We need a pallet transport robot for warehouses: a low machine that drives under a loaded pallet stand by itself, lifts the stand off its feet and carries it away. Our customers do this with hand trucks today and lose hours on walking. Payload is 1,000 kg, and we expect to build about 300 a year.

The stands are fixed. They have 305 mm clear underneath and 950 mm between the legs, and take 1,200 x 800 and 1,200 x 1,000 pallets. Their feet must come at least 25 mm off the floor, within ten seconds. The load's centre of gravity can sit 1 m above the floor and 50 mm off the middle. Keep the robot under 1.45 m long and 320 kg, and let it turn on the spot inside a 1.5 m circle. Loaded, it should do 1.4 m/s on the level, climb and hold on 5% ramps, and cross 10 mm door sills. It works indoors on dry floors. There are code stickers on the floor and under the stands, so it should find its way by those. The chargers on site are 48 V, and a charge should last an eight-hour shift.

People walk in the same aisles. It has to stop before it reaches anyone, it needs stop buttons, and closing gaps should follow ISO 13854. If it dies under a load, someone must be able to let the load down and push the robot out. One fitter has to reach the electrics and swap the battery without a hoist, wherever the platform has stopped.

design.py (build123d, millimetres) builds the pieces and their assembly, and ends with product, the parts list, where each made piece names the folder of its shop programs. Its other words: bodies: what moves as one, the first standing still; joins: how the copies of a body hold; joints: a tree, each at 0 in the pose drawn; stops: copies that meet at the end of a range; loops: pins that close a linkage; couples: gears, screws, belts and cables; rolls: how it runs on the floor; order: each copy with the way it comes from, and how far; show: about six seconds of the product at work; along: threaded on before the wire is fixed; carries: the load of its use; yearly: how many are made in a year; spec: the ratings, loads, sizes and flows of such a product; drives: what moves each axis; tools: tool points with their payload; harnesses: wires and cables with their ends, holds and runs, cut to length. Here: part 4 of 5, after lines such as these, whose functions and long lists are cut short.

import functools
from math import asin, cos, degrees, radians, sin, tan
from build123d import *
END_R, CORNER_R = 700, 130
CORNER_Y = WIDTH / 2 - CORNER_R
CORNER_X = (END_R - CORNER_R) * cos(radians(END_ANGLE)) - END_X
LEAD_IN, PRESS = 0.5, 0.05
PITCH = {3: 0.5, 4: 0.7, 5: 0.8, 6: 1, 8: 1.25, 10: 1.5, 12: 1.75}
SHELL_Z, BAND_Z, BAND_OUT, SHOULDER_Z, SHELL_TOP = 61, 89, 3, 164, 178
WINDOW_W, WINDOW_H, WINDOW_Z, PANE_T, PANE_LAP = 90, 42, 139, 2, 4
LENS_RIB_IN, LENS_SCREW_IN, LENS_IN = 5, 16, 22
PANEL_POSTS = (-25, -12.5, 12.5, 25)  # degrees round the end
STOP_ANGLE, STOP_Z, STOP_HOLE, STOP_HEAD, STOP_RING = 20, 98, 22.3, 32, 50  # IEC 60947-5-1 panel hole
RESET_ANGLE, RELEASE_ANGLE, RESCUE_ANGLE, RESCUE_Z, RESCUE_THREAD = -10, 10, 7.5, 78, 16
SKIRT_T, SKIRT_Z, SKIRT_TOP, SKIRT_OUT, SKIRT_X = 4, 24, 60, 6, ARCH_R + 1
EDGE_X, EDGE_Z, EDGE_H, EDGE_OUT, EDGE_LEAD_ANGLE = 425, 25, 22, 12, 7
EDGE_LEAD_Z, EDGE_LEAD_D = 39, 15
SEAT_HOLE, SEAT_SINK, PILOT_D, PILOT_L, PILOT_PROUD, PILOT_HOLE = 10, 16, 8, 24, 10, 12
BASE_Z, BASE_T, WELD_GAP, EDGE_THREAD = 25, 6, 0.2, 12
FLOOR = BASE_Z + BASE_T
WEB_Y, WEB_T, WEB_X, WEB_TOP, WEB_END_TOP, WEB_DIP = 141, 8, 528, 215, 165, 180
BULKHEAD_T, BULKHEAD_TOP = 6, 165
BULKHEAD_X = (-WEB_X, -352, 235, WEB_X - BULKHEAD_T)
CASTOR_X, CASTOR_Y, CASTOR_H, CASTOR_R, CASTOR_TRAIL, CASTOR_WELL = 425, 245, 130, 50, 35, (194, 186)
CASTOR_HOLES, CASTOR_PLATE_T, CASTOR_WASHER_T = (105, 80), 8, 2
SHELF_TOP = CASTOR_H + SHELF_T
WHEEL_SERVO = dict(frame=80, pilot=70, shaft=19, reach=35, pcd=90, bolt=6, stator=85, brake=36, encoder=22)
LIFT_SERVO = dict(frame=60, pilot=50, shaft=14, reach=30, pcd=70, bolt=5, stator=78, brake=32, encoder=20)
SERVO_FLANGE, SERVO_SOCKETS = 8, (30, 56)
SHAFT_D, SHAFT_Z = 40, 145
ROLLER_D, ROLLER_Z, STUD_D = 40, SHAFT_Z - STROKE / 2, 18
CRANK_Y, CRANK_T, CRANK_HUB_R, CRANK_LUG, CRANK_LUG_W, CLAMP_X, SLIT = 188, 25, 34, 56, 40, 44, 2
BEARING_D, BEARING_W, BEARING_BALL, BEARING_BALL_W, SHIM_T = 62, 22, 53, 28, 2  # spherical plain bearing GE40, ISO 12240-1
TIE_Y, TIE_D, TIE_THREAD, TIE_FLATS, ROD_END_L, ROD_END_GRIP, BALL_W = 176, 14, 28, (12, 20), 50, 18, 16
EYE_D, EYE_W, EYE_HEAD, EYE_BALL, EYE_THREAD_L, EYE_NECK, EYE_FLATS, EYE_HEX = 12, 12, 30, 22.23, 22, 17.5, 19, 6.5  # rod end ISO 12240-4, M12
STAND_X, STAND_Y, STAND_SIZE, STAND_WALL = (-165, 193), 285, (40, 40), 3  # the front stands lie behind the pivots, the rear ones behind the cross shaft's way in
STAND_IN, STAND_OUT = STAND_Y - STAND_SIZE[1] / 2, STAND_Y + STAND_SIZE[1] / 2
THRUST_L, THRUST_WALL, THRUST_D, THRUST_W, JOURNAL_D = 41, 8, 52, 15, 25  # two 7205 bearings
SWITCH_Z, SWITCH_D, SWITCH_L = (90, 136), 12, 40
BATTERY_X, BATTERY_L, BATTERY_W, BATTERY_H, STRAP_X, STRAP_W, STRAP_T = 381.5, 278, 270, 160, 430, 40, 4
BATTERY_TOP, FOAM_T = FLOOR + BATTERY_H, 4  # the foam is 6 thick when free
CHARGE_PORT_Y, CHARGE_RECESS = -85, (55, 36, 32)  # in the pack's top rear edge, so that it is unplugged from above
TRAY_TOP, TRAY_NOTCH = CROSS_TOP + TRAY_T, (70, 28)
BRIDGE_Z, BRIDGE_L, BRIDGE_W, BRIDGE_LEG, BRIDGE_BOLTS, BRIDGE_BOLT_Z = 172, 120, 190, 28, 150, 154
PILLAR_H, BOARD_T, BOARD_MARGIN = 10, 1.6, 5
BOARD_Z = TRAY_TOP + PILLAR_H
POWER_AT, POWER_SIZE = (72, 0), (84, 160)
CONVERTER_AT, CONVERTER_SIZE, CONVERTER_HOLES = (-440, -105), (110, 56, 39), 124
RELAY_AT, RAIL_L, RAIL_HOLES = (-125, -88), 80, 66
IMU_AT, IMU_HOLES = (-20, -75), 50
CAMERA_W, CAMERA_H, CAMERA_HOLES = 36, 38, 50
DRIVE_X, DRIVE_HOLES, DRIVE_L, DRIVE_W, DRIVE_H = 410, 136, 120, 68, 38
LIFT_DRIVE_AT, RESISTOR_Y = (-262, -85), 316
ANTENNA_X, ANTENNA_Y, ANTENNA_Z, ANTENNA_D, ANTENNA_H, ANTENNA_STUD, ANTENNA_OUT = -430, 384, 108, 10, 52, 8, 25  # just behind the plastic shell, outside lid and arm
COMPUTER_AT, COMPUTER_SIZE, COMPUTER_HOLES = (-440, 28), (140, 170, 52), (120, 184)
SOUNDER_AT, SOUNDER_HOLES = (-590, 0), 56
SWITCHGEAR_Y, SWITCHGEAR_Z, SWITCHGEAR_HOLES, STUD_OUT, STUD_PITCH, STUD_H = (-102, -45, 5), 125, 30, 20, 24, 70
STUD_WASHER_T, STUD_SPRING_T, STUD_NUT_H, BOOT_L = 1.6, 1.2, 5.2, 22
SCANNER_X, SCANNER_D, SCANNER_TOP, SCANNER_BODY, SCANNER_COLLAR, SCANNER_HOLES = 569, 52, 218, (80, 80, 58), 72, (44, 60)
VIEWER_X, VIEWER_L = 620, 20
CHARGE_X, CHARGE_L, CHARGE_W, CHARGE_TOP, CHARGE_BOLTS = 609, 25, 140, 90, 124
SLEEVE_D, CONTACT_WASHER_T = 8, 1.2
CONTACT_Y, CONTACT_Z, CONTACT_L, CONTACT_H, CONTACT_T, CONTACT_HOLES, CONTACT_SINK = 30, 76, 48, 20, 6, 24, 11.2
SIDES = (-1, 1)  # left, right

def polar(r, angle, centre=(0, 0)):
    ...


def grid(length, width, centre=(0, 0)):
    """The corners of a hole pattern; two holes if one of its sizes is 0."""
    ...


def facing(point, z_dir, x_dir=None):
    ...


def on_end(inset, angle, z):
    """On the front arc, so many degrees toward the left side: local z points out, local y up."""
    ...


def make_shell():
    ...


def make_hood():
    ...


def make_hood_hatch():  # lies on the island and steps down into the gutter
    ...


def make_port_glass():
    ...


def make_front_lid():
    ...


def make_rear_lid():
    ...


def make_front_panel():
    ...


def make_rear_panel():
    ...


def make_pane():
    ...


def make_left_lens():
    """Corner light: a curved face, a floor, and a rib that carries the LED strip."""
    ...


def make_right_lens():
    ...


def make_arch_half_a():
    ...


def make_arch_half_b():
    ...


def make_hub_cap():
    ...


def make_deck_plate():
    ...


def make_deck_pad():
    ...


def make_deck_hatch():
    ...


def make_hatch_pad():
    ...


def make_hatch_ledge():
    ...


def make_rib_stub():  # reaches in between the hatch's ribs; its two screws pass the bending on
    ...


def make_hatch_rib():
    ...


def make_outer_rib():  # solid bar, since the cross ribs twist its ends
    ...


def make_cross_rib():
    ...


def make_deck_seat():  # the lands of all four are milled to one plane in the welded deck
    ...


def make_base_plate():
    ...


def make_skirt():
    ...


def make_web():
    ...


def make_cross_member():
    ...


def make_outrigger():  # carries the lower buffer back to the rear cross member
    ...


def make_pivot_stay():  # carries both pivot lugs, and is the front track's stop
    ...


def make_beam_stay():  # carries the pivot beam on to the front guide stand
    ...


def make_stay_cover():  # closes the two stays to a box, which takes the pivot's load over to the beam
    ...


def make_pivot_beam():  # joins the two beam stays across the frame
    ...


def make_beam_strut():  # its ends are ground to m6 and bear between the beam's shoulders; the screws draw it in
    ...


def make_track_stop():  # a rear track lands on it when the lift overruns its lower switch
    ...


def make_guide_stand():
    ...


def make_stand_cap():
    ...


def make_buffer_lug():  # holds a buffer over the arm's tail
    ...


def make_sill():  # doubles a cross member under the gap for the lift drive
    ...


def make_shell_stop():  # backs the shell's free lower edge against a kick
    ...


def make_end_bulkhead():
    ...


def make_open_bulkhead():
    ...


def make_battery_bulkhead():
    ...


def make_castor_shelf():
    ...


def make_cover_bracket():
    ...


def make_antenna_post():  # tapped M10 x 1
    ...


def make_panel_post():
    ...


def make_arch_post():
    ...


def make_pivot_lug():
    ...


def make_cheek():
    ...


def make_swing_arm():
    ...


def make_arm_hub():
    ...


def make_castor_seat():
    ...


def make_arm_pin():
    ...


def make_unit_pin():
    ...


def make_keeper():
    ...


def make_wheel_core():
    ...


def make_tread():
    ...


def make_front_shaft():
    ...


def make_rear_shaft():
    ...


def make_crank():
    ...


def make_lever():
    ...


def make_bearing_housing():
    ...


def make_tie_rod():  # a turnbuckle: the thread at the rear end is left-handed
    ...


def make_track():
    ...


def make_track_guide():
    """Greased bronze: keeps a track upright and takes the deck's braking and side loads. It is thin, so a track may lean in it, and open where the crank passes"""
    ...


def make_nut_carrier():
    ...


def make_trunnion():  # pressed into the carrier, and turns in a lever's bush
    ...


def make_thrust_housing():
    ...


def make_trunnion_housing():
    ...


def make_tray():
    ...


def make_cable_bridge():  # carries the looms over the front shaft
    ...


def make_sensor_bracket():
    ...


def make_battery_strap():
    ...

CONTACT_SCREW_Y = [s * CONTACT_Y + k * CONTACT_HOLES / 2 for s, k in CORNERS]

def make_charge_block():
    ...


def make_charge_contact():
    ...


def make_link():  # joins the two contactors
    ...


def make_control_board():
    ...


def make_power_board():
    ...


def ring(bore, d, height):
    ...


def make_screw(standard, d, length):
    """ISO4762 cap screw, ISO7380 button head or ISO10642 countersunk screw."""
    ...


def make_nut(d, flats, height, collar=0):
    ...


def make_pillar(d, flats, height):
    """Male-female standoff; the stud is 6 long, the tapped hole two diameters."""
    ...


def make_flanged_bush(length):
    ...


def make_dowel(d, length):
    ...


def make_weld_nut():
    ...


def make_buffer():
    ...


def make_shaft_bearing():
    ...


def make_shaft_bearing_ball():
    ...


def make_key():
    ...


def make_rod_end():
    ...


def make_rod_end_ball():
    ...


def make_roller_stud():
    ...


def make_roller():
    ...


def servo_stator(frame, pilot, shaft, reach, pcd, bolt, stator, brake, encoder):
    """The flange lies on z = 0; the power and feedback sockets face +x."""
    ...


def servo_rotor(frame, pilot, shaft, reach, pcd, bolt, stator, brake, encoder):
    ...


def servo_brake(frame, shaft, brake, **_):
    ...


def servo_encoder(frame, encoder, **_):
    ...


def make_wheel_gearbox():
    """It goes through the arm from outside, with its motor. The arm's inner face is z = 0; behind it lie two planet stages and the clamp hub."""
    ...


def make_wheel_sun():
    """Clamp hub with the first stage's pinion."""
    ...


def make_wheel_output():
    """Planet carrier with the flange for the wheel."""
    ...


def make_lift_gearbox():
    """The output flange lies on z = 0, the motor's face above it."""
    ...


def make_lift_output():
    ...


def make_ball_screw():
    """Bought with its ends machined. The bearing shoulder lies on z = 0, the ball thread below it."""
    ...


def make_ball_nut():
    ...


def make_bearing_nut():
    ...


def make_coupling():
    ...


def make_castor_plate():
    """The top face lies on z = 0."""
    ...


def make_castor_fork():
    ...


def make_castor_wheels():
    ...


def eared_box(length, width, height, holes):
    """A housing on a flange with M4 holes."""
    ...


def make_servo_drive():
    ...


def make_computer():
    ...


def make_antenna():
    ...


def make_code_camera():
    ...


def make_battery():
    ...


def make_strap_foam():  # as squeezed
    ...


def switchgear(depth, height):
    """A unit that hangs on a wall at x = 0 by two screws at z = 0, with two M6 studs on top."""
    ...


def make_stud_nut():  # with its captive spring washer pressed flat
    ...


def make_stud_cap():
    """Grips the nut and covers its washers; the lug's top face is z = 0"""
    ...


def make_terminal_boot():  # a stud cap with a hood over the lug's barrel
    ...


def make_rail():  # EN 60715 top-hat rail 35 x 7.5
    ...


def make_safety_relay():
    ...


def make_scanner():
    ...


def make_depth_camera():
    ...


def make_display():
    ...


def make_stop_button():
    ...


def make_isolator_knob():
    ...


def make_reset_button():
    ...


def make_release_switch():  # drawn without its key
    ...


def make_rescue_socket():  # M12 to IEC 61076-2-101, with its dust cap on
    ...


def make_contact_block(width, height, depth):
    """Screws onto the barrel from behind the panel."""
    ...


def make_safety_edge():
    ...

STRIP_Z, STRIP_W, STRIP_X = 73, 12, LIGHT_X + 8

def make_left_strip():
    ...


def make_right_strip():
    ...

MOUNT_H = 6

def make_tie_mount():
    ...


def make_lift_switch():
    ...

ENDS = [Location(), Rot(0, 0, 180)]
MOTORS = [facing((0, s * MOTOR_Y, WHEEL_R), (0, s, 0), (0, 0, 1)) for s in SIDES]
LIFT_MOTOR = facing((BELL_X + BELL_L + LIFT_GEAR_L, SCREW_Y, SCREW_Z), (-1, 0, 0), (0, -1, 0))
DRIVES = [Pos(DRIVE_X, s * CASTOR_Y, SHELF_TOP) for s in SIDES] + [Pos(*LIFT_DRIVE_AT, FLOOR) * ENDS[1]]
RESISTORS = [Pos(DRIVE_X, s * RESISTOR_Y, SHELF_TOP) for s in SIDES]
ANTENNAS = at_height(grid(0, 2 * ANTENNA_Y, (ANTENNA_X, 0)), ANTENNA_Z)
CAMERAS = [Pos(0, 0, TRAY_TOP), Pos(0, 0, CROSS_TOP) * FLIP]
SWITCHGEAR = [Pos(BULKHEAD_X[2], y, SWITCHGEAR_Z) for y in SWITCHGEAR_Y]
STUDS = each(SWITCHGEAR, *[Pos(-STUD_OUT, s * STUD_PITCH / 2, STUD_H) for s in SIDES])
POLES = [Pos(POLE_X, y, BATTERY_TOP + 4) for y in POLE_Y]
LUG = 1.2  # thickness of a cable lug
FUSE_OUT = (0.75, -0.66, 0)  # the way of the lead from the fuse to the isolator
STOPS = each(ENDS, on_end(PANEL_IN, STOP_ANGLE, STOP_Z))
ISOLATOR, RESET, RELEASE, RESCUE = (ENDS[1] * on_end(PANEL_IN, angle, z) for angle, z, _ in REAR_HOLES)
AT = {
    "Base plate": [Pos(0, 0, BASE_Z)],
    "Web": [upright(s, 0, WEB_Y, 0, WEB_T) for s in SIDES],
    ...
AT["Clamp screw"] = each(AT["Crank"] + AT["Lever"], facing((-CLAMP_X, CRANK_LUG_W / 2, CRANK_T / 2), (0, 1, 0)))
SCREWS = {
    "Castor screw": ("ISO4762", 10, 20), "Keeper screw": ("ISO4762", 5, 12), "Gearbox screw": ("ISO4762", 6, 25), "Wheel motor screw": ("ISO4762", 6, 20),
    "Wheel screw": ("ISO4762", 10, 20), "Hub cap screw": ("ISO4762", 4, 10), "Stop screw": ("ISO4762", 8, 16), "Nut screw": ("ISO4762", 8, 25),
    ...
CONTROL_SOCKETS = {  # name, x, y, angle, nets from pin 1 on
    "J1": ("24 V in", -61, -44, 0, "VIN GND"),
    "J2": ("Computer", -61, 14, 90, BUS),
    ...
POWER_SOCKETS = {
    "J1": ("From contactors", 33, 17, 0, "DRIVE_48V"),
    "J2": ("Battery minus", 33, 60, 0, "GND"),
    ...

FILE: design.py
# Rails
#   48 V: battery (40 Ah), 80 A fuse, isolator, then a 7.5 A fuse to the converter and two contactors in series to the drive bus. 16 mm2 leads.
#   Drive bus: 25 A fuses to the wheel drives (18 A each, AWG10), 15 A to the lift drive (10 A, 2.5 mm2). A relay and 47 ohms precharge it.
#     From 57 V each wheel drive's chopper switches in a 2.7 ohm resistor: 2.4 kW together, and 6 kJ against the 1.6 kJ of a laden stop.
#   24 V: converter, 10 A, loaded with 4.7 A at most, on 1.5 mm2 to two 5 A blade fuses on the control board. 3.3 V is made there.
#     +24V (2.6 A): scanners 0.33, safety relay and contactors 0.48, brakes 1.47, the drives' logic 0.3, lift switches and microcontroller 0.05.
#     NAV_24V (2.1 A): computer and cameras 1.41, four LED strips 0.5, display 0.08, sounder 0.04, inertial unit 0.02.
#   Brakes: WHEEL_BRAKES (1.1 A) and LIFT_BRAKE (0.4 A) are 24 V outputs of the safety relay, and the only supply of the drives' brake outputs.
# Consumers
#   Each motor has its servo drive, a motor cable, and a feedback cable that also carries the drive's brake output.
#   Drives, battery, safety relay, inertial unit, display and control board hang on the computer's CAN bus; scanners and cameras have data cables.
#   The board link is the trunk of the bus, with 120 ohms on each board; every unit hangs on a stub of about 1 m or less.
# Stop chain
#   Both stop buttons (two channels, in series), both safety edges and both scanners reach the safety relay through the end looms.
#   On a trip it drops OK, and the drives ramp down, laden at 1.2 m/s2. At standstill, or as soon as SPEED leaves the ramp, it cuts STO_A, STO_B, both brake supplies, both contactors and the precharge relay.
#   It resets only while MIRROR shows both contactors open.
#   From the wheels' encoder tracks (SPEED) it picks the scanners' fields: AHEAD, ASTERN, or, under 0.3 m/s, CREEP for turning, stands and the charger.
# Rescue
#   The release switch on the rear panel is fed through diodes from +24V and, over a 3 A fuse, from the rescue socket beside it, which takes any 24 V pack.
#   Its contacts feed the drives' forced release inputs, which lift the brakes with the drives dead. Turned right it stays, frees the wheels and holds the safety relay tripped.
#   Held left it frees the lift, and the load sinks against the drive's dynamic brake.
X, Y, Z = [1, 0, 0], [0, 1, 0], [0, 0, 1]
FORWARD, LEFT, DOWN = [-1, 0, 0], [0, -1, 0], [0, 0, -1]
HANDS = {1: "left", 2: "right"}
COLOURS = {"+24V": "red", "NAV_24V": "orange", "RESCUE_24V": "brown", "KEY_24V": "violet", "VIN": "red", "GND": "black", "CANH": "yellow", "CANL": "green"}
CHORD_Z, BREAKOUT_Z = 204, 143
COMPUTER_TOP, CONVERTER_TOP, RELAY_TOP = FLOOR + COMPUTER_SIZE[2], FLOOR + CONVERTER_SIZE[2], TRAY_TOP + 44
MOUNTS, HARNESSES = [], []


def control(ref):
    return {"board": "Control board-1", "ref": ref}


def power(ref, **more):
    return {"board": "Power board-1", "ref": ref, **more}


def terminal(ref):
    _, x, y, *_ = POWER_SOCKETS[ref]
    return power(ref, by="ring M5", at=[POWER_AT[0] + x, POWER_AT[1] + y, BOARD_Z + BOARD_T + 10.2], out=X, row=Z)


def plug(on, by, at, out, row=None, frame=Location(), **more):
    """An end on a bought unit; place and directions are given in that frame."""
    way = lambda v: list((frame * Pos(*v)).position - frame.position)
    return {"on": on, "by": by, "at": list((frame * Pos(*at)).position), "out": way(out), **({"row": way(row)} if row else {}), **more}


def lug(on, stud_at, out, stack=0):
    return plug(on, "ring M6", (0, 0, stack), out, Z, stud_at)


def mount(on, at, normal, along, bundle, frame=Location()):
    """Sticks a tie mount on a face and ties a bundle of that diameter to it."""
    seat = frame * facing(at, normal, along)
    MOUNTS.append((on, seat))
    return {"tie": f"Tie mount-{len(MOUNTS)}", "at": list((seat * Pos(0, 0, MOUNT_H + bundle / 2)).position), "along": list(seat.x_axis.direction)}


def on_bridge(y, bundle):
    return {name: mount("Cable bridge-1", (BULKHEAD_X[1] + x, y, BRIDGE_Z), Z, X, bundle) for name, x in (("b1", 100), ("b2", 15))}


def on_web(side, x, bundle, z=CHORD_Z):
    return mount(f"Web-{1 + (side > 0)}", (x, side * WEB_Y, z), (0, -side, 0), X, bundle)


def on_shelf(side, x, bundle):
    return mount(f"Castor shelf-{1 + (side > 0)}", (x, side * 172, SHELF_TOP), Z, X, bundle)


def computer(by, x, y, **more):
    return plug("Computer-1", by, (x, y, COMPUTER_TOP), Z, Y, **more)


def fan_out(socket, start, *targets):
    """The wires of a board's socket, pin by pin, to targets (end, number of wires or their pins there, amps of its supply)."""
    pins = [(f"{end}.{k}", amps) for end, wires, amps in targets for k in (range(1, wires + 1) if isinstance(wires, int) else wires)]
    return [[net, f"{start}.{k}", to, f"AWG22 {COLOURS.get(net, 'white')}", amps if any(word in net for word in ("24V", "GND", "BRAKE", "FREE")) else min(amps, 0.17)]
            for k, (net, (to, amps)) in enumerate(zip(socket[-1].split(), pins), 1)]


def pair(net, start, end, size, amps):
    return [["GND", f"{start}.1", f"{end}.1", f"{size} silicone black", amps], [net, f"{start}.2", f"{end}.2", f"{size} silicone red", amps]]


def heavy(net, start="a.1", end="b.1", amps=50):
    return [net, start, end, f"16 mm2 silicone {COLOURS.get(net, 'red')}", amps]


def ready_made(kind, d, start="a", end="b"):
    return {"kind": kind, "d": d, "from": start, "to": end}


def motor_cable(size, amps):
    return {"kind": f"3x{size} screened silicone cable", "from": "a", "to": "b", "cores": [[net, str(k), str(k), colour, amps] for k, (net, colour) in enumerate(zip("UVW", ("brown", "black", "grey")), 1)]}


def feedback_cable(signals):
    nets, colours = f"+5V 0V BRAKE+ BRAKE- {signals}".split(), "white brown red blue green yellow grey pink black violet orange green".split()
    return {"kind": f"{len(nets)}x0.14 screened robot cable", "from": "a", "to": "b",
            "cores": [[net, str(k), str(k), colour, 0.5 if k < 5 else 0.02] for k, (net, colour) in enumerate(zip(nets, colours), 1)]}


def covered(cover, *via):
    return {"via": list(via), "cover": cover}


def harness(name, ends, runs, holds=None, wires=(), cables=(), after="Stud nut-1"):
    HARNESSES.append({"name": name, "after": after, "ends": ends, "holds": holds or {}, "runs": runs, "wires": list(wires), "cables": list(cables)})


# Battery and switchgear
harness("Battery plus", {"a": lug("Battery-1", POLES[0], FORWARD), "b": lug("Main fuse-1", STUDS[1], X)}, [["a", 54, "b"]], wires=[heavy("PACK_48V")])
harness("Battery minus", {"a": lug("Battery-1", POLES[1], FORWARD), "b": terminal("J2")}, [["a", 179, [235, 60, 200], [150, 60, 176], "b"]], wires=[heavy("GND")])
harness("Isolator leads", {"fuse": lug("Main fuse-1", STUDS[0], FUSE_OUT), "contactor": lug("Contactor-1", STUDS[2], FUSE_OUT), "switch": plug("Isolator-1", "ferrule", (0, 22, -26), Y, X, ISOLATOR, pitch=16)},
        [["fuse", 74, "y"], ["contactor", 135, [235, -90, 214], [240, -130, 212], "y"], covered("braid", "y", 135, [335, -172, 176], "t1", 82, "t2", 135, [545, -200, 160], "switch")],
        {"y": {"at": [280, -163, 200], "along": [1, -0.4, -0.2]}, "t1": on_shelf(-1, 400, 15), "t2": on_shelf(-1, 480, 15)},
        [heavy("FUSED_48V", "fuse.1", "switch.1"), heavy("BAT_48V", "switch.2", "contactor.1")])
harness("Converter feed", {"a": lug("Contactor-1", STUDS[2], FORWARD, LUG), "b": terminal("J3")}, [["a", 107, [155, -57, 180], "b"]], wires=[heavy("BAT_48V", amps=3)])
harness("Drive bus feed", {"a": lug("Contactor-2", STUDS[5], FORWARD), "b": terminal("J1")}, [["a", 106, [155, 17, 180], "b"]], wires=[heavy("DRIVE_48V")])
harness("Contactor coils", {"board": power("J11"), **{f"k{k}": plug(f"Contactor-{k}", "lead", (-42, y, 55), FORWARD, Y, SWITCHGEAR[k]) for k, y in ((1, 8), (2, -8))}},
        [["board", 60, [120, -20, 180], "y"], ["y", 50, "k1"], ["y", 50, "k2"]], {"y": {"at": [150, -20, 180], "along": X}}, fan_out(POWER_SOCKETS["J11"], "board", ("k1", 4, 0.17), ("k2", 4, 0.17)))
harness("Battery bus", {"board": power("J12"), "pack": plug("Battery-1", "M12 5", (BATTERY_X - BATTERY_L / 2, 42, 178), FORWARD)},
        [covered("twisted", "board", 110, [130, 40, 180], "pack")], wires=fan_out(POWER_SOCKETS["J12"], "board", ("pack", (3, 4, 5), 0.05)))  # pins to CiA 303-1
harness("Charge leads", {"pack": plug("Battery-1", "XT60", (BATTERY_X + BATTERY_L / 2 - CHARGE_RECESS[0], CHARGE_PORT_Y, BATTERY_TOP - 19), X, Y),
                         **{end: plug(f"Contact screw-{k + 1}", "ring M5", (CHARGE_X, CONTACT_SCREW_Y[k], CONTACT_Z), DOWN, FORWARD, after=f"Contact screw-{k + 1}") for end, k in (("minus", 0), ("plus", 3))}},
        [covered("braid", "pack", 140, [525, CHARGE_PORT_Y, 171], [543, CHARGE_PORT_Y, 145], "t"), ["t", 125, [555, -72, 62], [590, -48, 48], "minus"], ["t", 185, [552, -62, 64], [590, 18, 48], "plus"]],
        {"t": mount("End bulkhead-2", (WEB_X, CHARGE_PORT_Y, 98), X, Z, 9)},
        wires=[["CHARGE_0V", "pack.1", "minus.1", "AWG12 silicone black", 20], ["CHARGE_48V", "pack.2", "plus.1", "AWG12 silicone red", 20]])

# Drives and motors
DRIVE_SOCKETS = {"supply": ("XT60", -18, 31), "node": ("Micro-Fit 2x6", -18, 16), "phases": ("MR60", 18, 31), "feedback": ("Micro-Fit 2x6", 18, 16)}  # on the end face: y, z


def drive(k, socket):
    by, y, z = DRIVE_SOCKETS[socket]
    return plug(f"Servo drive-{k}", by, (-DRIVE_L / 2, y, z), FORWARD, Y, DRIVES[k - 1], **({"keyed": "coding ribs"} if "Micro-Fit" in by else {}))


def on_stand(side, z, bundle):
    return mount(f"Guide stand-{3 + (side > 0)}", (STAND_X[1], side * STAND_OUT, z), (0, side, 0), X, bundle)


for k, s, bus, tail, lead in zip(HANDS, SIDES, (220, 140), (135, 110), (182, 165)):  # free lengths, left and right
    hand = HANDS[k].title()
    motor = [plug(f"Wheel motor-{k}", by, (WHEEL_SERVO["frame"] / 2 + 4, 0, -z), X, Y, MOTORS[k - 1], exit=[1, 0.6 * s, 0]) for by, z in zip(("M17 4", "M12 12"), SERVO_SOCKETS)]
    harness(f"{hand} drive", {"dc": power(f"J{3 + k}", mm2=6), "bus": power(f"J{7 + k}"), "supply": drive(k, "supply") | {"mm2": 6}, "node": drive(k, "node")},
            [["dc", 120, [85, s * 105, 200], "t"], covered("twisted", "bus", bus, [70, s * 110, 192], "t"), covered("braid", "t", 140, [205, s * 133, 196], "y"),
             ["y", tail, "supply"], covered("twisted", "y", tail + 10, "node")],
            {"t": on_web(s, 140, 13, 190), "y": {"at": [255, s * 175, 190], "along": [0.6, s, -0.2]}},
            pair(f"{hand.upper()}_48V", "dc", "supply", "AWG10", 18) + fan_out(POWER_SOCKETS[f"J{7 + k}"], "bus", ("node", 12, 0.55)))
    harness(f"{hand} motor cable", {"a": motor[0] | {"amps": 20}, "b": drive(k, "phases")}, [["a", 226, "t", lead, "b"]], {"t": on_stand(s, 171, 10)}, cables=[motor_cable(2.5, 18)])
    harness(f"{hand} feedback cable", {"a": motor[1], "b": drive(k, "feedback")}, [["a", 240, "t", lead + 5, "b"]], {"t": on_stand(s, 148, 7)},
            cables=[feedback_cable("A+ A- B+ B- HALL_U HALL_V HALL_W INDEX")])
    harness(f"{hand} resistor leads", {"a": plug(f"Brake resistor-{k}", "lead", (DRIVE_L / 2, 0, 14), X, Y, RESISTORS[k - 1]), "b": plug(f"Servo drive-{k}", "XT30", (DRIVE_L / 2, 0, 16), X, Y, DRIVES[k - 1])},
            [["a", 110, [505, s * (CASTOR_Y + RESISTOR_Y) / 2, 156], "b"]], wires=[[net, f"a.{n}", f"b.{n}", "AWG16 silicone white", 2] for n, net in enumerate(("DUMP+", "DUMP-"), 1)])
LIFT_GLANDS = [plug("Lift motor-1", "lead", (LIFT_SERVO["frame"] / 2 + 4, 0, -z), X, Y, LIFT_MOTOR) for z in SERVO_SOCKETS]
harness("Lift motor cable", {"a": LIFT_GLANDS[0], "b": drive(3, "phases")}, [["a", 305, [3, -55, 80], [-58, -90, 78], "b"]], cables=[motor_cable(1.5, 10)])
harness("Lift feedback cable", {"a": LIFT_GLANDS[1], "b": drive(3, "feedback")}, [covered("braid", "a", 350, [25, -70, 72], [-58, -100, 62], "b")], cables=[feedback_cable("CLOCK+ CLOCK- DATA+ DATA-")])
harness("Front supply", {"dc": power("J6"), "aux": power("J7"), "supply": drive(3, "supply") | {"exit": Z}, "converter": plug("Converter-1", "XT30", (-410, -120, CONVERTER_TOP), Z, X)},
        [["dc", 155, [35, -75, 200], [5, -122, 204], "t1"], ["aux", 140, [33, -80, 195], [5, -120, 202], "t1"], covered("braid", "t1", 133, "t2"), ["t2", 195, [-210, -110, 175], [-198, -75, 120], "supply"], covered("braid", "t2", 138, "t3", 205, [-380, -122, 160], "converter")],
        {"t1": on_web(-1, -30, 9), "t2": on_web(-1, -160, 9), "t3": on_web(-1, -295, 5)}, pair("LIFT_48V", "dc", "supply", "2.5 mm2", 10) + pair("AUX_48V", "aux", "converter", "1 mm2", 2.7))
harness("Lift drive bus", {"board": control("J5"), "node": drive(3, "node")}, [covered("twisted", "board", 210, [-185, -35, 182], [-205, -42, 135], [-180, -45, 75], "node")], wires=fan_out(CONTROL_SOCKETS["J5"], "board", ("node", 10, 0.4)))

# Round the control board
harness("24 V feed", {"board": control("J1"), "converter": plug("Converter-1", "Mini-Fit 2", (-410, -96, CONVERTER_TOP), Z, X)}, [["board", 120, [-200, -35, 198], "b1", 87, "b2", 142, [-395, -88, 140], "converter"]],
        on_bridge(-70, 6), [["VIN", "board.1", "converter.1", "1.5 mm2 silicone red", 4.7], ["GND", "board.2", "converter.2", "1.5 mm2 silicone black", 4.7]])
harness("Computer lead", {"board": control("J2"), "pc": computer("Micro-Fit 2x2", -410, -10)}, [covered("twisted", "board", 95, [-200, 45, 190], "b1", 87, "b2", 150, [-400, 5, 150], "pc")],
        on_bridge(42, 4), fan_out(CONTROL_SOCKETS["J2"], "board", ("pc", 4, 1.4)))
harness("Board link", {"board": control("J9"), "other": power("J10")}, [covered("twisted", "board", 135, [-6, 55, 203], "other")], wires=fan_out(CONTROL_SOCKETS["J9"], "board", ("other", 22, 1.1)))
harness("Inertial lead", {"board": control("J6"), "unit": plug("Inertial unit-1", "JST XH 4", (*IMU_AT, TRAY_TOP + 22), Z, X)}, [covered("twisted", "board", 100, [-38, -44, 186], "unit")],
        wires=fan_out(CONTROL_SOCKETS["J6"], "board", ("unit", 4, 0.02)))
for ref, x, arch in (("J8", -39, -150), ("J10", 39, -90)):
    harness(CONTROL_SOCKETS[ref][0], {"board": control(ref), "relay": plug("Safety relay-1", "pluggable 3.81 16", (RELAY_AT[0] + x, RELAY_AT[1], RELAY_TOP), Z, Y, keyed="coding pegs")},
            [["board", 113, [arch, -55, 212], "relay"]], wires=fan_out(CONTROL_SOCKETS[ref], "board", ("relay", 16, 2 if x < 0 else 1.1)))
harness("Lift switch leads", {"board": control("J7"), **{end: plug(f"Lift switch-{k}", "lead", (0, 0, SWITCH_L), Z, X, AT["Lift switch"][k - 1]) for k, end in ((1, "low"), (2, "high"))}},
        [["low", 125, [-85, -200, 92], [-64, -165, 100], "t"], ["high", 120, [-88, -205, 122], [-66, -170, 108], "t"], covered("sleeve", "t", 185, [-62, -140, 172], [-66, -60, 190], "board")],
        {"t": mount("Web-1", (-60, -WEB_Y - WEB_T, 135), LEFT, Z, 5)}, fan_out(CONTROL_SOCKETS["J7"], "board", ("low", 3, 0.02), ("high", 3, 0.02)))


# End looms. Places are those of the front end; the rear end is the same, turned half round.
def end_loom(k):
    frame = ENDS[k - 1]
    spot = lambda *p: list((frame * Pos(*p)).position)
    floor = lambda x, y, along, bundle: mount("Base plate-1", (x, y, FLOOR), Z, along, bundle, frame)
    lamp_x, lamp_y = polar(CORNER_R - LENS_RIB_IN / 2, 212, (-CORNER_X, -CORNER_Y))
    ends = {"scanner": plug(f"Scanner-{k}", "M8 8", (9 - SCANNER_X, -SCANNER_BODY[1] / 2, 130), LEFT, X, frame, keyed="A-coded"), "lan": plug(f"Scanner-{k}", "M8 4", (-9 - SCANNER_X, -SCANNER_BODY[1] / 2, 130), LEFT, X, frame, keyed="D-coded"),
            "stop": plug(f"Stop contacts-{k}", "ferrule", (0, -19, -28), LEFT, X, STOPS[k - 1], pitch=6),
            "edge": plug(f"Safety edge-{k}", "M8 4", (0, 0, 0), DOWN, X, frame * on_end(-SKIRT_OUT, EDGE_LEAD_ANGLE, EDGE_LEAD_Z))}
    holds = {"hub": mount(f"End bulkhead-{k}", (-WEB_X, -120, 98), FORWARD, Z, 7, frame)}
    runs = [["hub", 120, "edge"], covered("sleeve", "hub", 92, "left2"), covered("sleeve", "hub", 100, "left1", 127, "right1", 100, "right2")]
    for s, hand in zip(SIDES, HANDS.values()):
        ends[hand] = plug(f"{hand.title()} LED strip-{k}", "lead", (lamp_x, -s * lamp_y, STRIP_Z + STRIP_W / 2), (0.3, -0.2 * s, 1), (0.2, 0.3 * s, 0), frame)
        holds |= {f"{hand}1": floor(-563, s * 62, Y, 4), f"{hand}2": floor(-570, s * 158, Y, 4), f"{hand}3": floor(-535, s * 270, (0.3, s, 0), 4)}
        runs.append(covered("sleeve", f"{hand}2", 122, f"{hand}3", 125, spot(-520, s * 315, 65), spot(-535, s * 328, 94), hand))
    return ends, holds, runs + [["left2", 90, "stop"]]


END_WIRES = (("scanner", 7, 0.17), ("stop", 4, 0.02), ("edge", (1, 3), 0.01), ("left", 2, 0.13), ("right", 2, 0.13))  # M8 plugs to IEC 60947-5-2: 1 plus, 3 0 V, 2 and 4 outputs
ends, holds, runs = end_loom(1)
harness("Front loom", {**ends, "board": control("J3"), "pc": computer("RJ45", -450, -42), "horn": plug("Sounder-1", "lead", (SOUNDER_AT[0] + 12, -20, FLOOR + 17), LEFT, X)},
        [covered("braid", "board", 125, [-200, -5, 205], "b1", 87, "b2", 168, "t", 92, "y", 70, [-544, -114, 130], "hub"), ["y", 125, "pc"], covered("sleeve", "y", 60, "scanner"), ["y", 76, "lan"], ["hub", 138, "horn"], *runs],
        {**holds, **on_bridge(-30, 9), "t": on_web(-1, -447, 9, 150), "y": {"at": [BULKHEAD_T / 2 - WEB_X, -102, BREAKOUT_Z], "along": X}},
        fan_out(CONTROL_SOCKETS["J3"], "board", *END_WIRES, ("horn", 2, 0.04)), [ready_made("Cat6 cable", 4, "lan", "pc")])
ends, holds, runs = end_loom(2)
harness("Rear loom", {**ends, "board": control("J4"), "pc": computer("RJ45", -440, 32), "reset": plug("Reset contacts-1", "ferrule", (0, 15, -24), Y, X, RESET, pitch=8),
                      "display": plug("Display-1", "JST XH 4", (VIEWER_X - 4, WINDOW_W / 2 + 1, 148), Y, Z), "feed": control("J11"),
                      "key": plug("Release contacts-1", "ferrule", (0, 0, -30), DOWN, X, AT["Release contacts"][0], pitch=8), "rescue": plug("Rescue socket-1", "solder", (0, 0, -10), DOWN, X, RESCUE, pitch=5)},
        [covered("braid", "board", 100, [-95, 112, 202], "t1", 112, "mid", 107, "t2", 190, [222, 132, 212], [262, 156, 206], "aft", 85, "t3", 82, "t4", 130, [535, 160, 146], "hub"),
         ["feed", 78, "t1"], ["hub", 78, [558, 118, 76], "key"], ["hub", 105, [560, 102, 68], "rescue"],
         ["t1", 122, "ahead", 127, "t0", 230, [-400, 75, 170], "pc"],
         covered("sleeve", "t4", 170, [550, 150, 145], "scanner"), ["t4", 180, [560, 152, 148], "lan"], covered("twisted", "t4", 220, [560, 155, 158], [605, 100, 152], "display"), ["right1", 150, [566, -100, 90], [580, -112, 135], "reset"], *runs],
        {**holds, "t0": on_web(1, -295, 4), "ahead": on_web(1, -170, 4), "t1": on_web(1, -50, 12), "mid": on_web(1, 60, 12), "t2": on_web(1, 165, 12),
         "aft": mount("Web-2", (325, WEB_Y + WEB_T, 166), Y, (1, 0, -0.4), 12), "t3": on_shelf(1, 400, 12), "t4": on_shelf(1, 480, 12)},
        fan_out(CONTROL_SOCKETS["J4"], "board", *END_WIRES, ("reset", 2, 0.01), ("display", 4, 0.1)) + fan_out(CONTROL_SOCKETS["J11"], "feed", ("rescue", 2, 1.1), ("key", 3, 1.1)),
        [ready_made("Cat6 cable", 4, "lan", "pc")])

# Cameras and antennas
harness("Upper camera cable", {"a": plug("Code camera-1", "M8 4", (-6, CAMERA_W / 2, 24), Y, X, CAMERAS[0]), "b": computer("RJ45", -410, 20)},
        [["a", 130, [-22, 100, 158], "t1", 67, "t2", 125, [-205, 95, 172], "b1", 87, "b2", 140, "b"]],
        {"t1": mount("Tray-1", (-85, 118, TRAY_TOP), Z, X, 4), "t2": mount("Tray-1", (-150, 118, TRAY_TOP), Z, X, 4), **on_bridge(75, 4)}, cables=[ready_made("Cat6 cable", 4)])
harness("Lower camera cable", {"a": plug("Code camera-2", "M8 4", (-6, CAMERA_W / 2, 24), Y, X, CAMERAS[1]), "b": plug("Computer-1", "RJ45", (COMPUTER_AT[0] + COMPUTER_SIZE[0] / 2, -30, 68), X, Y)},
        [["a", 215, [-30, -72, 112], [-70, -55, 98], [-140, -30, 55], "t1", 97, "t2", 90, "b"]], {t: mount("Base plate-1", (x, -28, FLOOR), Z, X, 4) for t, x in (("t1", -175), ("t2", -270))}, cables=[ready_made("Cat6 cable", 4)])
harness("Depth camera cable", {"a": plug("Depth camera-1", "USB-C", (4 - VIEWER_X, WINDOW_W / 2 + 1, 146), Y, Z), "b": computer("USB-C", -450, 5)},
        [["a", 235, [-595, 92, 144], [-525, 62, 140], "b"]],
        cables=[ready_made("USB cable", 4) | {"amps": 0.6}])
for k, (s, y) in enumerate(zip(SIDES, (-35, 35)), 1):
    post = (len(PANEL_POSTS), 1)[k - 1]
    harness(f"{HANDS[k].title()} antenna lead", {"a": plug(f"Antenna-{k}", "SMA", (0, 0, -ANTENNA_STUD), DOWN, X, ANTENNAS[k - 1]), "b": computer("SMA", -492, y)},
            [["a", 90, [-448, s * 374, 66], "t1", 100, "t2", 182, [-536, s * 215, 68], "t3", 195, [-506, s * 140, 172], [-496, s * 70, 150], "b"]],
            {"t1": mount("Base plate-1", (-490, s * 350, FLOOR), Z, (1, 0.7 * s, 0), 3), "t2": mount(f"Panel post-{post}", (0, -44, 0), DOWN, X, 3, AT["Panel post"][post - 1]),
             "t3": mount(f"Web-{k}", (-512, s * (WEB_Y + WEB_T), 135), (0, s, 0), Z, 3)}, cables=[ready_made("coax", 2.8)])
AT["Tie mount"] = [seat for _, seat in MOUNTS]


def placed(name, piece=None):
    """All copies of a piece; a screw is made to its entry in SCREWS."""
    piece = piece or make_screw(*SCREWS[name])
    return [at * piece for at in AT[name]]


if __name__ == "__main__":
    assembly = Compound(children=[
        *placed("Base plate", make_base_plate()),  # Base plate
        *placed("Web", make_web()),  # Web
        *placed("Cross member", make_cross_member()),  # Cross member
        *placed("Sill", make_sill()),  # Sill
        *placed("Outrigger", make_outrigger()),  # Outrigger
        *placed("Pivot stay", make_pivot_stay()),  # Pivot stay
        *placed("Beam stay", make_beam_stay()),  # Beam stay
        *placed("Stay cover", make_stay_cover()),  # Stay cover
        *placed("Pivot beam", make_pivot_beam()),  # Pivot beam
        *placed("Beam strut", make_beam_strut()),  # Beam strut
        *placed("Strut screw"),  # Strut screw
        *placed("Track stop", make_track_stop()),  # Track stop
        *placed("Guide stand", make_guide_stand()),  # Guide stand
        *placed("Stand cap", make_stand_cap()),  # Stand cap
        *placed("Buffer lug", make_buffer_lug()),  # Buffer lug
        *placed("Shell stop", make_shell_stop()),  # Shell stop
        *placed("End bulkhead", make_end_bulkhead()),  # End bulkhead
        *placed("Open bulkhead", make_open_bulkhead()),  # Open bulkhead
        *placed("Battery bulkhead", make_battery_bulkhead()),  # Battery bulkhead
        *placed("Cheek", make_cheek()),  # Cheek
        *placed("Castor shelf", make_castor_shelf()),  # Castor shelf
        *placed("Pivot lug", make_pivot_lug()),  # Pivot lug
        *placed("Arch post", make_arch_post()),  # Arch post
        *placed("Cover bracket", make_cover_bracket()),  # Cover bracket
        *placed("Antenna post", make_antenna_post()),  # Antenna post
        *placed("Panel post", make_panel_post()),  # Panel post
        *placed("Skirt", make_skirt()),  # Skirt
        *placed("Castor plate", make_castor_plate()),  # Castor plate
        *placed("Castor fork", make_castor_fork()),  # Castor fork
        *placed("Castor wheels", make_castor_wheels()),  # Castor wheels
        *placed("Castor washer", ring(10.5, 20, CASTOR_WASHER_T)),  # Castor washer
        *placed("Castor screw"),  # Castor screw
        *placed("Swing arm", make_swing_arm()),  # Swing arm
        *placed("Arm hub", make_arm_hub()),  # Arm hub
        *placed("Castor seat", make_castor_seat()),  # Castor seat
        *placed("Buffer", make_buffer()),  # Buffer
        *placed("Arm bush", make_flanged_bush(21.5)),  # Arm bush
        *placed("Arm pin", make_arm_pin()),  # Arm pin
        *placed("Keeper", make_keeper()),  # Keeper
        *placed("Keeper screw"),  # Keeper screw
        *placed("Wheel gearbox", make_wheel_gearbox()),  # Wheel gearbox
        *placed("Wheel gearbox output", make_wheel_output()),  # Wheel gearbox output
        *placed("Wheel gearbox sun", make_wheel_sun()),  # Wheel gearbox sun
        *placed("Wheel bearing", ring(50.06, 80, 20)),  # Wheel bearing
        *placed("Wheel seal", ring(49, 80, 3.5)),  # Wheel seal
        *placed("Gearbox screw"),  # Gearbox screw
        *placed("Wheel motor", servo_stator(**WHEEL_SERVO)),  # Wheel motor
        *placed("Wheel rotor", servo_rotor(**WHEEL_SERVO)),  # Wheel rotor
        *placed("Wheel brake", servo_brake(**WHEEL_SERVO)),  # Wheel brake
        *placed("Wheel encoder", servo_encoder(**WHEEL_SERVO)),  # Wheel encoder
        *placed("Wheel motor screw"),  # Wheel motor screw
        *placed("Wheel core", make_wheel_core()),  # Wheel core
        *placed("Tread", make_tread()),  # Tread
        *placed("Wheel screw"),  # Wheel screw
        *placed("Hub cap", make_hub_cap()),  # Hub cap
        *placed("Hub cap screw"),  # Hub cap screw
        *placed("Thrust housing", make_thrust_housing()),  # Thrust housing
        *placed("Thrust bearing outer ring", ring(39.06, THRUST_D, THRUST_W)),  # Thrust bearing outer ring
        *placed("Thrust bearing inner ring", ring(JOURNAL_D, 39, THRUST_W)),  # Thrust bearing inner ring
        *placed("Ball screw", make_ball_screw()),  # Ball screw
        *placed("Bearing nut", make_bearing_nut()),  # Bearing nut
        *placed("Coupling", make_coupling()),  # Coupling
        *placed("Stop washer", ring(8.4, 40, 4)),  # Stop washer
        *placed("Stop screw"),  # Stop screw
        *placed("Ball nut", make_ball_nut()),  # Ball nut
        *placed("Nut carrier", make_nut_carrier()),  # Nut carrier
        *placed("Nut screw"),  # Nut screw
        *placed("Trunnion", make_trunnion()),  # Trunnion
        *placed("Trunnion housing", make_trunnion_housing()),  # Trunnion housing
        *placed("Thrust screw"),  # Thrust screw
        *placed("Unit bush", make_flanged_bush(11.5)),  # Unit bush
        *placed("Unit pin", make_unit_pin()),  # Unit pin
        *placed("Lift gearbox", make_lift_gearbox()),  # Lift gearbox
        *placed("Lift gearbox output", make_lift_output()),  # Lift gearbox output
        *placed("Lift gearbox sun", ring(LIFT_SERVO["shaft"], 20, 18)),  # Lift gearbox sun
        *placed("Lift gearbox screw"),  # Lift gearbox screw
        *placed("Lift motor", servo_stator(**LIFT_SERVO)),  # Lift motor
        *placed("Lift rotor", servo_rotor(**LIFT_SERVO)),  # Lift rotor
        *placed("Lift brake", servo_brake(**LIFT_SERVO)),  # Lift brake
        *placed("Lift encoder", servo_encoder(**LIFT_SERVO)),  # Lift encoder
        *placed("Lift motor screw"),  # Lift motor screw
        *placed("Front shaft", make_front_shaft()),  # Front shaft
        *placed("Rear shaft", make_rear_shaft()),  # Rear shaft
        *placed("Key", make_key()),  # Key
        *placed("Crank", make_crank()),  # Crank
        *placed("Lever", make_lever()),  # Lever
        *placed("Lever bush", make_flanged_bush(21.5)),  # Lever bush
        *placed("Bearing housing", make_bearing_housing()),  # Bearing housing
        *placed("Shaft bearing", make_shaft_bearing()),  # Shaft bearing
        *placed("Shaft bearing ball", make_shaft_bearing_ball()),  # Shaft bearing ball
        *placed("Shaft shim", ring(SHAFT_D + 0.1, 50, SHIM_T)),  # Shaft shim
        *placed("Housing screw"),  # Housing screw

        *placed("Roller stud", make_roller_stud()),  # Roller stud
        *placed("Roller", make_roller()),  # Roller
        *placed("Roller nut", make_nut(STUD_D, 27, 9)),  # Roller nut
        *placed("Rod end", make_rod_end()),  # Rod end
        *placed("Rod end ball", make_rod_end_ball()),  # Rod end ball
        *placed("Left-hand rod end", make_rod_end()),  # Left-hand rod end
        *placed("Left-hand rod end ball", make_rod_end_ball()),  # Left-hand rod end ball
        *placed("Tie spacer", ring(12.2, 16, CRANK_Y - TIE_Y - BALL_W / 2)),  # Tie spacer
        *placed("Tie screw"),  # Tie screw
        *placed("Tie nut", make_nut(12, 18, 6)),  # Tie nut
        *placed("Left-hand tie nut", make_nut(12, 18, 6)),  # Left-hand tie nut
        *placed("Tie rod", make_tie_rod()),  # Tie rod
        *placed("Track", make_track()),  # Track
        *placed("Pilot pin", make_dowel(PILOT_D + PRESS, PILOT_L)),  # Pilot pin
        *placed("Track guide", make_track_guide()),  # Track guide
        *placed("Guide screw"),  # Guide screw
        *placed("Lift switch", make_lift_switch()),  # Lift switch
        *placed("Switch nut", make_nut(SWITCH_D, 17, 4)),  # Switch nut
        *placed("Bracket screw"),  # Bracket screw
        *placed("Cable bridge", make_cable_bridge()),  # Cable bridge
        *placed("Deck plate", make_deck_plate()),  # Deck plate
        *placed("Deck pad", make_deck_pad()),  # Deck pad
        *placed("Outer rib", make_outer_rib()),  # Outer rib
        *placed("Cross rib", make_cross_rib()),  # Cross rib
        *placed("Rib stub", make_rib_stub()),  # Rib stub
        *placed("Hatch ledge", make_hatch_ledge()),  # Hatch ledge
        *placed("Deck hatch", make_deck_hatch()),  # Deck hatch
        *placed("Hatch pad", make_hatch_pad()),  # Hatch pad
        *placed("Hatch rib", make_hatch_rib()),  # Hatch rib
        *placed("Hatch screw"),  # Hatch screw
        *placed("Deck seat", make_deck_seat()),  # Deck seat
        *placed("Eye nut", make_weld_nut()),  # Eye nut
        *placed("Deck screw"),  # Deck screw
        *placed("Tray", make_tray()),  # Tray
        *placed("Tray screw"),  # Tray screw
        *placed("Board pillar", make_pillar(3, 5.5, PILLAR_H)),  # Board pillar
        *placed("Control board", make_control_board()),  # Control board
        *placed("Power board", make_power_board()),  # Power board
        *placed("Board screw"),  # Board screw
        *placed("Code camera", make_code_camera()),  # Code camera
        *placed("Inertial unit", eared_box(36, 30, 22, grid(IMU_HOLES, 0))),  # Inertial unit
        *placed("Rail", make_rail()),  # Rail
        *placed("Safety relay", make_safety_relay()),  # Safety relay
        *placed("Short screw"),  # Short screw
        *placed("Servo drive", make_servo_drive()),  # Servo drive
        *placed("Brake resistor", eared_box(DRIVE_L, 40, 20, grid(DRIVE_HOLES, 0))),  # Brake resistor
        *placed("Antenna", make_antenna()),  # Antenna
        *placed("Computer", make_computer()),  # Computer
        *placed("Converter", eared_box(*CONVERTER_SIZE, grid(CONVERTER_HOLES, 0))),  # Converter
        *placed("Sounder", eared_box(40, 40, 24, grid(0, SOUNDER_HOLES))),  # Sounder
        *placed("Unit screw"),  # Unit screw
        *placed("Main fuse", switchgear(34, 30)),  # Main fuse
        *placed("Contactor", switchgear(42, 56)),  # Contactor
        *placed("Switchgear screw"),  # Switchgear screw
        *placed("Link", make_link()),  # Link
        *placed("Stud washer", ring(6.4, 12, STUD_WASHER_T)),  # Stud washer
        *placed("Stud nut", make_stud_nut()),  # Stud nut
        *placed("Terminal boot", make_terminal_boot()),  # Terminal boot
        *placed("Stud cap", make_stud_cap()),  # Stud cap
        *placed("Battery", make_battery()),  # Battery
        *placed("Strap foam", make_strap_foam()),  # Strap foam
        *placed("Battery strap", make_battery_strap()),  # Battery strap
        *placed("Strap screw"),  # Strap screw
        *placed("Charge block", make_charge_block()),  # Charge block
        *placed("Charge block screw"),  # Charge block screw
        *placed("Charge contact", make_charge_contact()),  # Charge contact
        *placed("Contact screw"),  # Contact screw
        *placed("Contact sleeve", ring(5.2, SLEEVE_D, CHARGE_L)),  # Contact sleeve
        *placed("Contact washer", ring(5.3, 11, CONTACT_WASHER_T)),  # Contact washer
        *placed("Contact nut", make_nut(5, 8, 4.7)),  # Contact nut
        *placed("Sensor bracket", make_sensor_bracket()),  # Sensor bracket
        *placed("Scanner", make_scanner()),  # Scanner
        *placed("Depth camera", make_depth_camera()),  # Depth camera
        *placed("Display", make_display()),  # Display
        *placed("Sensor screw"),  # Sensor screw
        *placed("Front panel", make_front_panel()),  # Front panel
        *placed("Rear panel", make_rear_panel()),  # Rear panel
        *placed("Panel screw"),  # Panel screw
        *placed("Stop ring", ring(STOP_HOLE, STOP_RING, 1)),  # Stop ring
        *placed("Stop button", make_stop_button()),  # Stop button
        *placed("Stop contacts", make_contact_block(30, 38, 36)),  # Stop contacts
        *placed("Isolator knob", make_isolator_knob()),  # Isolator knob
        *placed("Isolator", make_contact_block(44, 44, 36)),  # Isolator
        *placed("Reset button", make_reset_button()),  # Reset button
        *placed("Reset contacts", make_contact_block(24, 30, 30)),  # Reset contacts
        *placed("Release switch", make_release_switch()),  # Release switch
        *placed("Release contacts", make_contact_block(24, 30, 30)),  # Release contacts
        *placed("Rescue socket", make_rescue_socket()),  # Rescue socket
        *placed("Socket nut", make_nut(RESCUE_THREAD, 19, 3)),  # Socket nut
        *placed("Lens pillar", make_pillar(4, 7, SHELL_Z - FLOOR)),  # Lens pillar
        *placed("Left lens", make_left_lens()),  # Left lens
        *placed("Right lens", make_right_lens()),  # Right lens
        *placed("Left LED strip", make_left_strip()),  # Left LED strip
        *placed("Right LED strip", make_right_strip()),  # Right LED strip
        *placed("Lens screw"),  # Lens screw
        *placed("Safety edge", make_safety_edge()),  # Safety edge
        *placed("Grommet", ring(EDGE_LEAD_D - 3, EDGE_LEAD_D + 0.4, SKIRT_T)),  # Grommet
        *placed("Arch half A", make_arch_half_a()),  # Arch half A
        *placed("Arch half B", make_arch_half_b()),  # Arch half B
        *placed("Arch screw"),  # Arch screw
        *placed("Shell", make_shell()),  # Shell
        *placed("Pane", make_pane()),  # Pane
        *placed("Display pane", make_pane()),  # Display pane
        *placed("Front lid", make_front_lid()),  # Front lid
        *placed("Rear lid", make_rear_lid()),  # Rear lid
        *placed("Cover screw"),  # Cover screw
        *placed("Hood", make_hood()),  # Hood
        *placed("Hood hatch", make_hood_hatch()),  # Hood hatch
        *placed("Port glass", make_port_glass()),  # Port glass
        *placed("Hood screw"),  # Hood screw
        *placed("Clamp screw"),  # Clamp screw
        *placed("Tie mount", make_tie_mount()),  # Tie mount
    ])


# ---- Pieces


def c(name, *numbers):
    """Names of copies: those with these numbers, or all."""
    return [f"{name}-{n}" for n in numbers or range(1, len(AT[name]) + 1)]


def share(name, k, parts):
    """The copies that belong to the k-th of so many like groups."""
    count = len(AT[name]) // parts
    return c(name)[(k - 1) * count:k * count]


def made(material, finish, *names):
    return {name: {"folder": name.lower().replace(" ", "_"), "material": material, "finish": finish} for name in names}


def bought(what, material, finish, grams, *threads):
    return {"bought": what, "material": material, "finish": finish, "grams": grams, **({"threads": list(threads)} if threads else {})}


def thread(male, d, z0, z1, at=(0, 0), pitch=None):
    return {"male": male, "d": d, "pitch": pitch or PITCH[d], "from": [*at, z0], "to": [*at, z1]}


def tapped(d, pcd, count, start, z0, z1):
    return [thread(False, d, z0, z1, polar(pcd / 2, start + k * 360 / count)) for k in range(count)]


BLACK, DECK_GREY, SILVER, GREEN = "#1c1d1f", "#4b4d50", "#b9bdc1", "#7dff9b"
WHEEL_MOTOR = "brushless servo motor 48 V 750 W, 2.39 N m, 3000 rpm, frame 80, shaft 19 x 35, with 4 N m spring brake and 1000 line safety encoder with commutation tracks"
LIFT_MOTOR_TYPE = "brushless servo motor 48 V 400 W, 1.27 N m, 3000 rpm, frame 60, shaft 14 x 30, with 1.3 N m spring brake and multi-turn absolute encoder"
WHEEL_GEARBOX = "two-stage planetary gearbox 20:1, 123 long, with clamp-hub input and flange output on two 32010 taper roller bearings, 120 N m"
LIFT_GEARBOX_TYPE = "planetary gearbox 20:1 with clamp-hub input, size 60, 40 N m"
CASTOR = "twin-wheel swivel castor 100 x 24 polyurethane, 130 high, trail 35, holes 105 x 80, 500 kg"
BALL_SCREW_TYPE = "ball screw and nut 32 x 5 with wipers, thread 140 long, 18.8 kN"
THRUST_BEARING = "angular contact ball bearing 7205 B, 25 x 52 x 15"
CAM_FOLLOWER = "cam follower KR40, stud M18 x 1.5, 15 kN"
ROD_END = "female rod end M12, right-hand, bore 12, 19 kN"
LEFT_ROD_END = "female rod end M12, left-hand, bore 12, 19 kN"
SHAFT_BEARING = "maintenance-free spherical plain bearing GE40, 40 x 62 x 28"
STOP = "emergency stop button 22 mm, low 32 mm head, twist release, 2 NC, with yellow ring"
ISOLATOR_TYPE = "battery isolator switch 60 V 100 A, 22 mm panel hole"
RESET_TYPE = "push button 22 mm, momentary, 1 NO, 24 V 3 A"
RELEASE_TYPE = "key switch 22 mm, three positions, stays at the right and springs back from the left, 2 NO with a common terminal, 24 V 3 A"
STRIP = "self-adhesive flexible LED strip 24 V 3 W, green, 12 x 4, with lead"
STUD_THREADS = [thread(True, 6, STUD_H, STUD_H + 12, p) for p in grid(0, STUD_PITCH, (-STUD_OUT, 0))]
BARREL, FIXING_RING = thread(True, 22, 0, -14, pitch=1.5), thread(False, 22, 0, -11, pitch=1.5)

PIECES = {
    **made("mild steel S235", f"{BLACK} paint", "Base plate", "Web", "Cross member", "End bulkhead", "Open bulkhead", "Battery bulkhead", "Cheek", "Castor shelf", "Pivot lug", "Arch post",
           "Sill", "Outrigger", "Pivot stay", "Beam stay", "Stay cover", "Pivot beam", "Track stop", "Guide stand", "Stand cap", "Buffer lug", "Shell stop", "Cover bracket", "Panel post",
           "Antenna post", "Skirt", "Outer rib", "Cross rib", "Deck seat", "Rib stub", "Hatch ledge", "Hatch rib"),
    **made("structural steel S355", f"{BLACK} paint", "Deck plate", "Deck hatch"),
    **made("mild steel S235", "zinc steel", "Keeper", "Sensor bracket", "Cable bridge", "Battery strap"),
    **made("structural steel S355", "zinc steel", "Swing arm", "Arm hub", "Castor seat"),
    **made("steel C45", "blackened steel", "Crank", "Lever", "Bearing housing", "Track", "Thrust housing", "Beam strut"),
    **made("alloy steel 42CrMo4", "blackened steel", "Nut carrier"),
    **made("steel C45", "zinc steel", "Tie rod"),
    **made("alloy steel 42CrMo4", "bright steel", "Arm pin", "Unit pin"),
    **made("hardened shaft steel", "ground steel", "Front shaft", "Rear shaft"),
    **made("cast iron", "cast iron", "Wheel core"),
    **made("TPU", "#2a2b2d plastic", "Tread"),
    **made("aluminium 6061-T6", "aluminium", "Trunnion housing"),
    **made("aluminium 5052-H32", "aluminium", "Tray"),
    **made("aluminium 5052-H32", f"{BLACK} paint", "Front lid", "Rear lid", "Hood hatch", "Front panel", "Rear panel"),
    **made("ABS", f"{SILVER} paint", "Shell"),
    **made("ABS", f"{BLACK} plastic", "Hood", "Arch half A", "Arch half B"),
    **made("ABS", "#2e2f32 plastic", "Hub cap"),
    **made("PC", f"{GREEN} plastic", "Left lens", "Right lens"),
    **made("acrylic", "#101114 plastic", "Pane"),
    "Display pane": {"folder": "pane", "material": "acrylic", "finish": "clear"},
    **made("acrylic", "clear", "Port glass"),
    **made("rubber NBR", f"{DECK_GREY} rubber", "Deck pad", "Hatch pad"),
    **made("acetal (POM)", f"{BLACK} plastic", "Charge block"),
    **made("phosphor bronze", "bronze", "Track guide"),
    **made("copper", "nickel", "Charge contact"),
    **made("copper", "copper", "Link"),
    **made("FR4", "green plastic", "Control board", "Power board"),
    **made("alloy steel 42CrMo4", "ground steel", "Trunnion"),
    **{name: {"bought": f"{standard} M{d}x{length}"} for name, (standard, d, length) in SCREWS.items()},
    "Castor washer": {"bought": "ISO7089 M10"},
    "Tie nut": {"bought": "ISO4035 M12"},
    "Stud washer": {"bought": "ISO7089 M6"},
    "Contact nut": {"bought": "ISO4032 M5"},
    "Roller nut": bought("thin hexagon nut M18 x 1.5, ISO 8675", "steel", "zinc steel", 26, thread(False, STUD_D, 0, 9, pitch=1.5)),
    "Switch nut": bought("thin hexagon nut M12 x 1, 17 across flats", "brass", "nickel", 4, thread(False, SWITCH_D, 0, 4, pitch=1)),
    "Bearing nut": bought("precision lock nut ZM25 with locking pegs, M25 x 1.5, 38 x 12", "steel", "blackened steel", 55, thread(False, JOURNAL_D, 0, 12, pitch=1.5)),
    "Board pillar": bought("male-female hexagon standoff M3 x 10 + 6, 5.5 across flats, brass", "brass", "brass", 2, thread(True, 3, -0.75, -6), thread(False, 3, PILLAR_H, PILLAR_H - 6)),
    "Lens pillar": bought("male-female hexagon standoff M4 x 30 + 6, 7 across flats, brass", "brass", "brass", 11, thread(True, 4, -1.05, -6), thread(False, 4, 30, 22)),
    "Castor plate": bought(CASTOR, "steel", "zinc steel", 1200),
    "Castor fork": bought(CASTOR, "steel", "zinc steel", 900),
    "Castor wheels": bought(CASTOR, "polyurethane on iron", "#8a3a1c plastic", 1400),
    "Arm bush": bought("flanged composite bush 20 x 23 x 21.5, flange 30", "steel, bronze and PTFE", "bronze", 20),
    "Lever bush": bought("flanged composite bush 20 x 23 x 21.5, flange 30", "steel, bronze and PTFE", "bronze", 20),
    "Unit bush": bought("flanged composite bush 20 x 23 x 11.5, flange 30", "steel, bronze and PTFE", "bronze", 12),
    "Shaft bearing": bought(SHAFT_BEARING, "steel and PTFE", "blackened steel", 160),
    "Shaft bearing ball": bought(SHAFT_BEARING, "bearing steel", "chrome", 160),
    "Shaft shim": bought("shim ring DIN 988 40 x 50 x 2, chosen to take up the end play", "steel", "bright steel", 11),
    "Buffer": bought("rubber buffer 25 x 20, 70 Shore A, with steel stud M6 x 6", "rubber", "black rubber", 20, thread(True, 6, 0, -BASE_T)),
    "Pilot pin": bought("grooved pin ISO 8741 8 x 24", "steel", "bright steel", 9),
    "Eye nut": bought("hexagon weld nut DIN 929 M10", "mild steel", f"{BLACK} paint", 10, thread(False, 10, -1, 7)),
    "Contact sleeve": bought("tinned brass spacer sleeve 5.2 x 8 x 25", "brass", "nickel", 6),
    "Contact washer": bought("conical spring washer DIN 6796 M5, drawn flat", "spring steel", "zinc steel", 1),
    "Stud nut": bought("hexagon nut M6, class 8, with captive conical spring washer 12 x 1.2", "steel", "zinc steel", 3, thread(False, 6, STUD_SPRING_T, STUD_SPRING_T + STUD_NUT_H)),
    "Terminal boot": bought("insulating silicone boot for an M6 stud with a 16 mm2 lug", "silicone", "#c0281e rubber", 3),
    "Stud cap": bought("insulating silicone cap for an M6 nut", "silicone", "#c0281e rubber", 2),
    "Thrust bearing outer ring": bought(THRUST_BEARING, "bearing steel", "bright steel", 75),
    "Thrust bearing inner ring": bought(THRUST_BEARING, "bearing steel", "bright steel", 55),
    "Key": bought("parallel key DIN 6885 B 12 x 8 x 25", "steel C45", "bright steel", 19),
    "Tie spacer": bought("hardened spacer ring 12 x 16 x 4", "hardened steel", "blackened steel", 3),
    "Stop washer": bought("shaft end washer 8.4 x 40 x 4", "steel", "zinc steel", 37),
    "Roller stud": bought(CAM_FOLLOWER, "bearing steel", "bright steel", 150, thread(True, STUD_D, -17.5, -36.5, pitch=1.5)),
    "Roller": bought(CAM_FOLLOWER, "bearing steel", "bright steel", 95),
    "Rod end": bought(ROD_END, "steel", "zinc steel", 81, thread(False, EYE_D, -ROD_END_L, EYE_THREAD_L - ROD_END_L)),
    "Rod end ball": bought(ROD_END, "bearing steel", "chrome", 26),
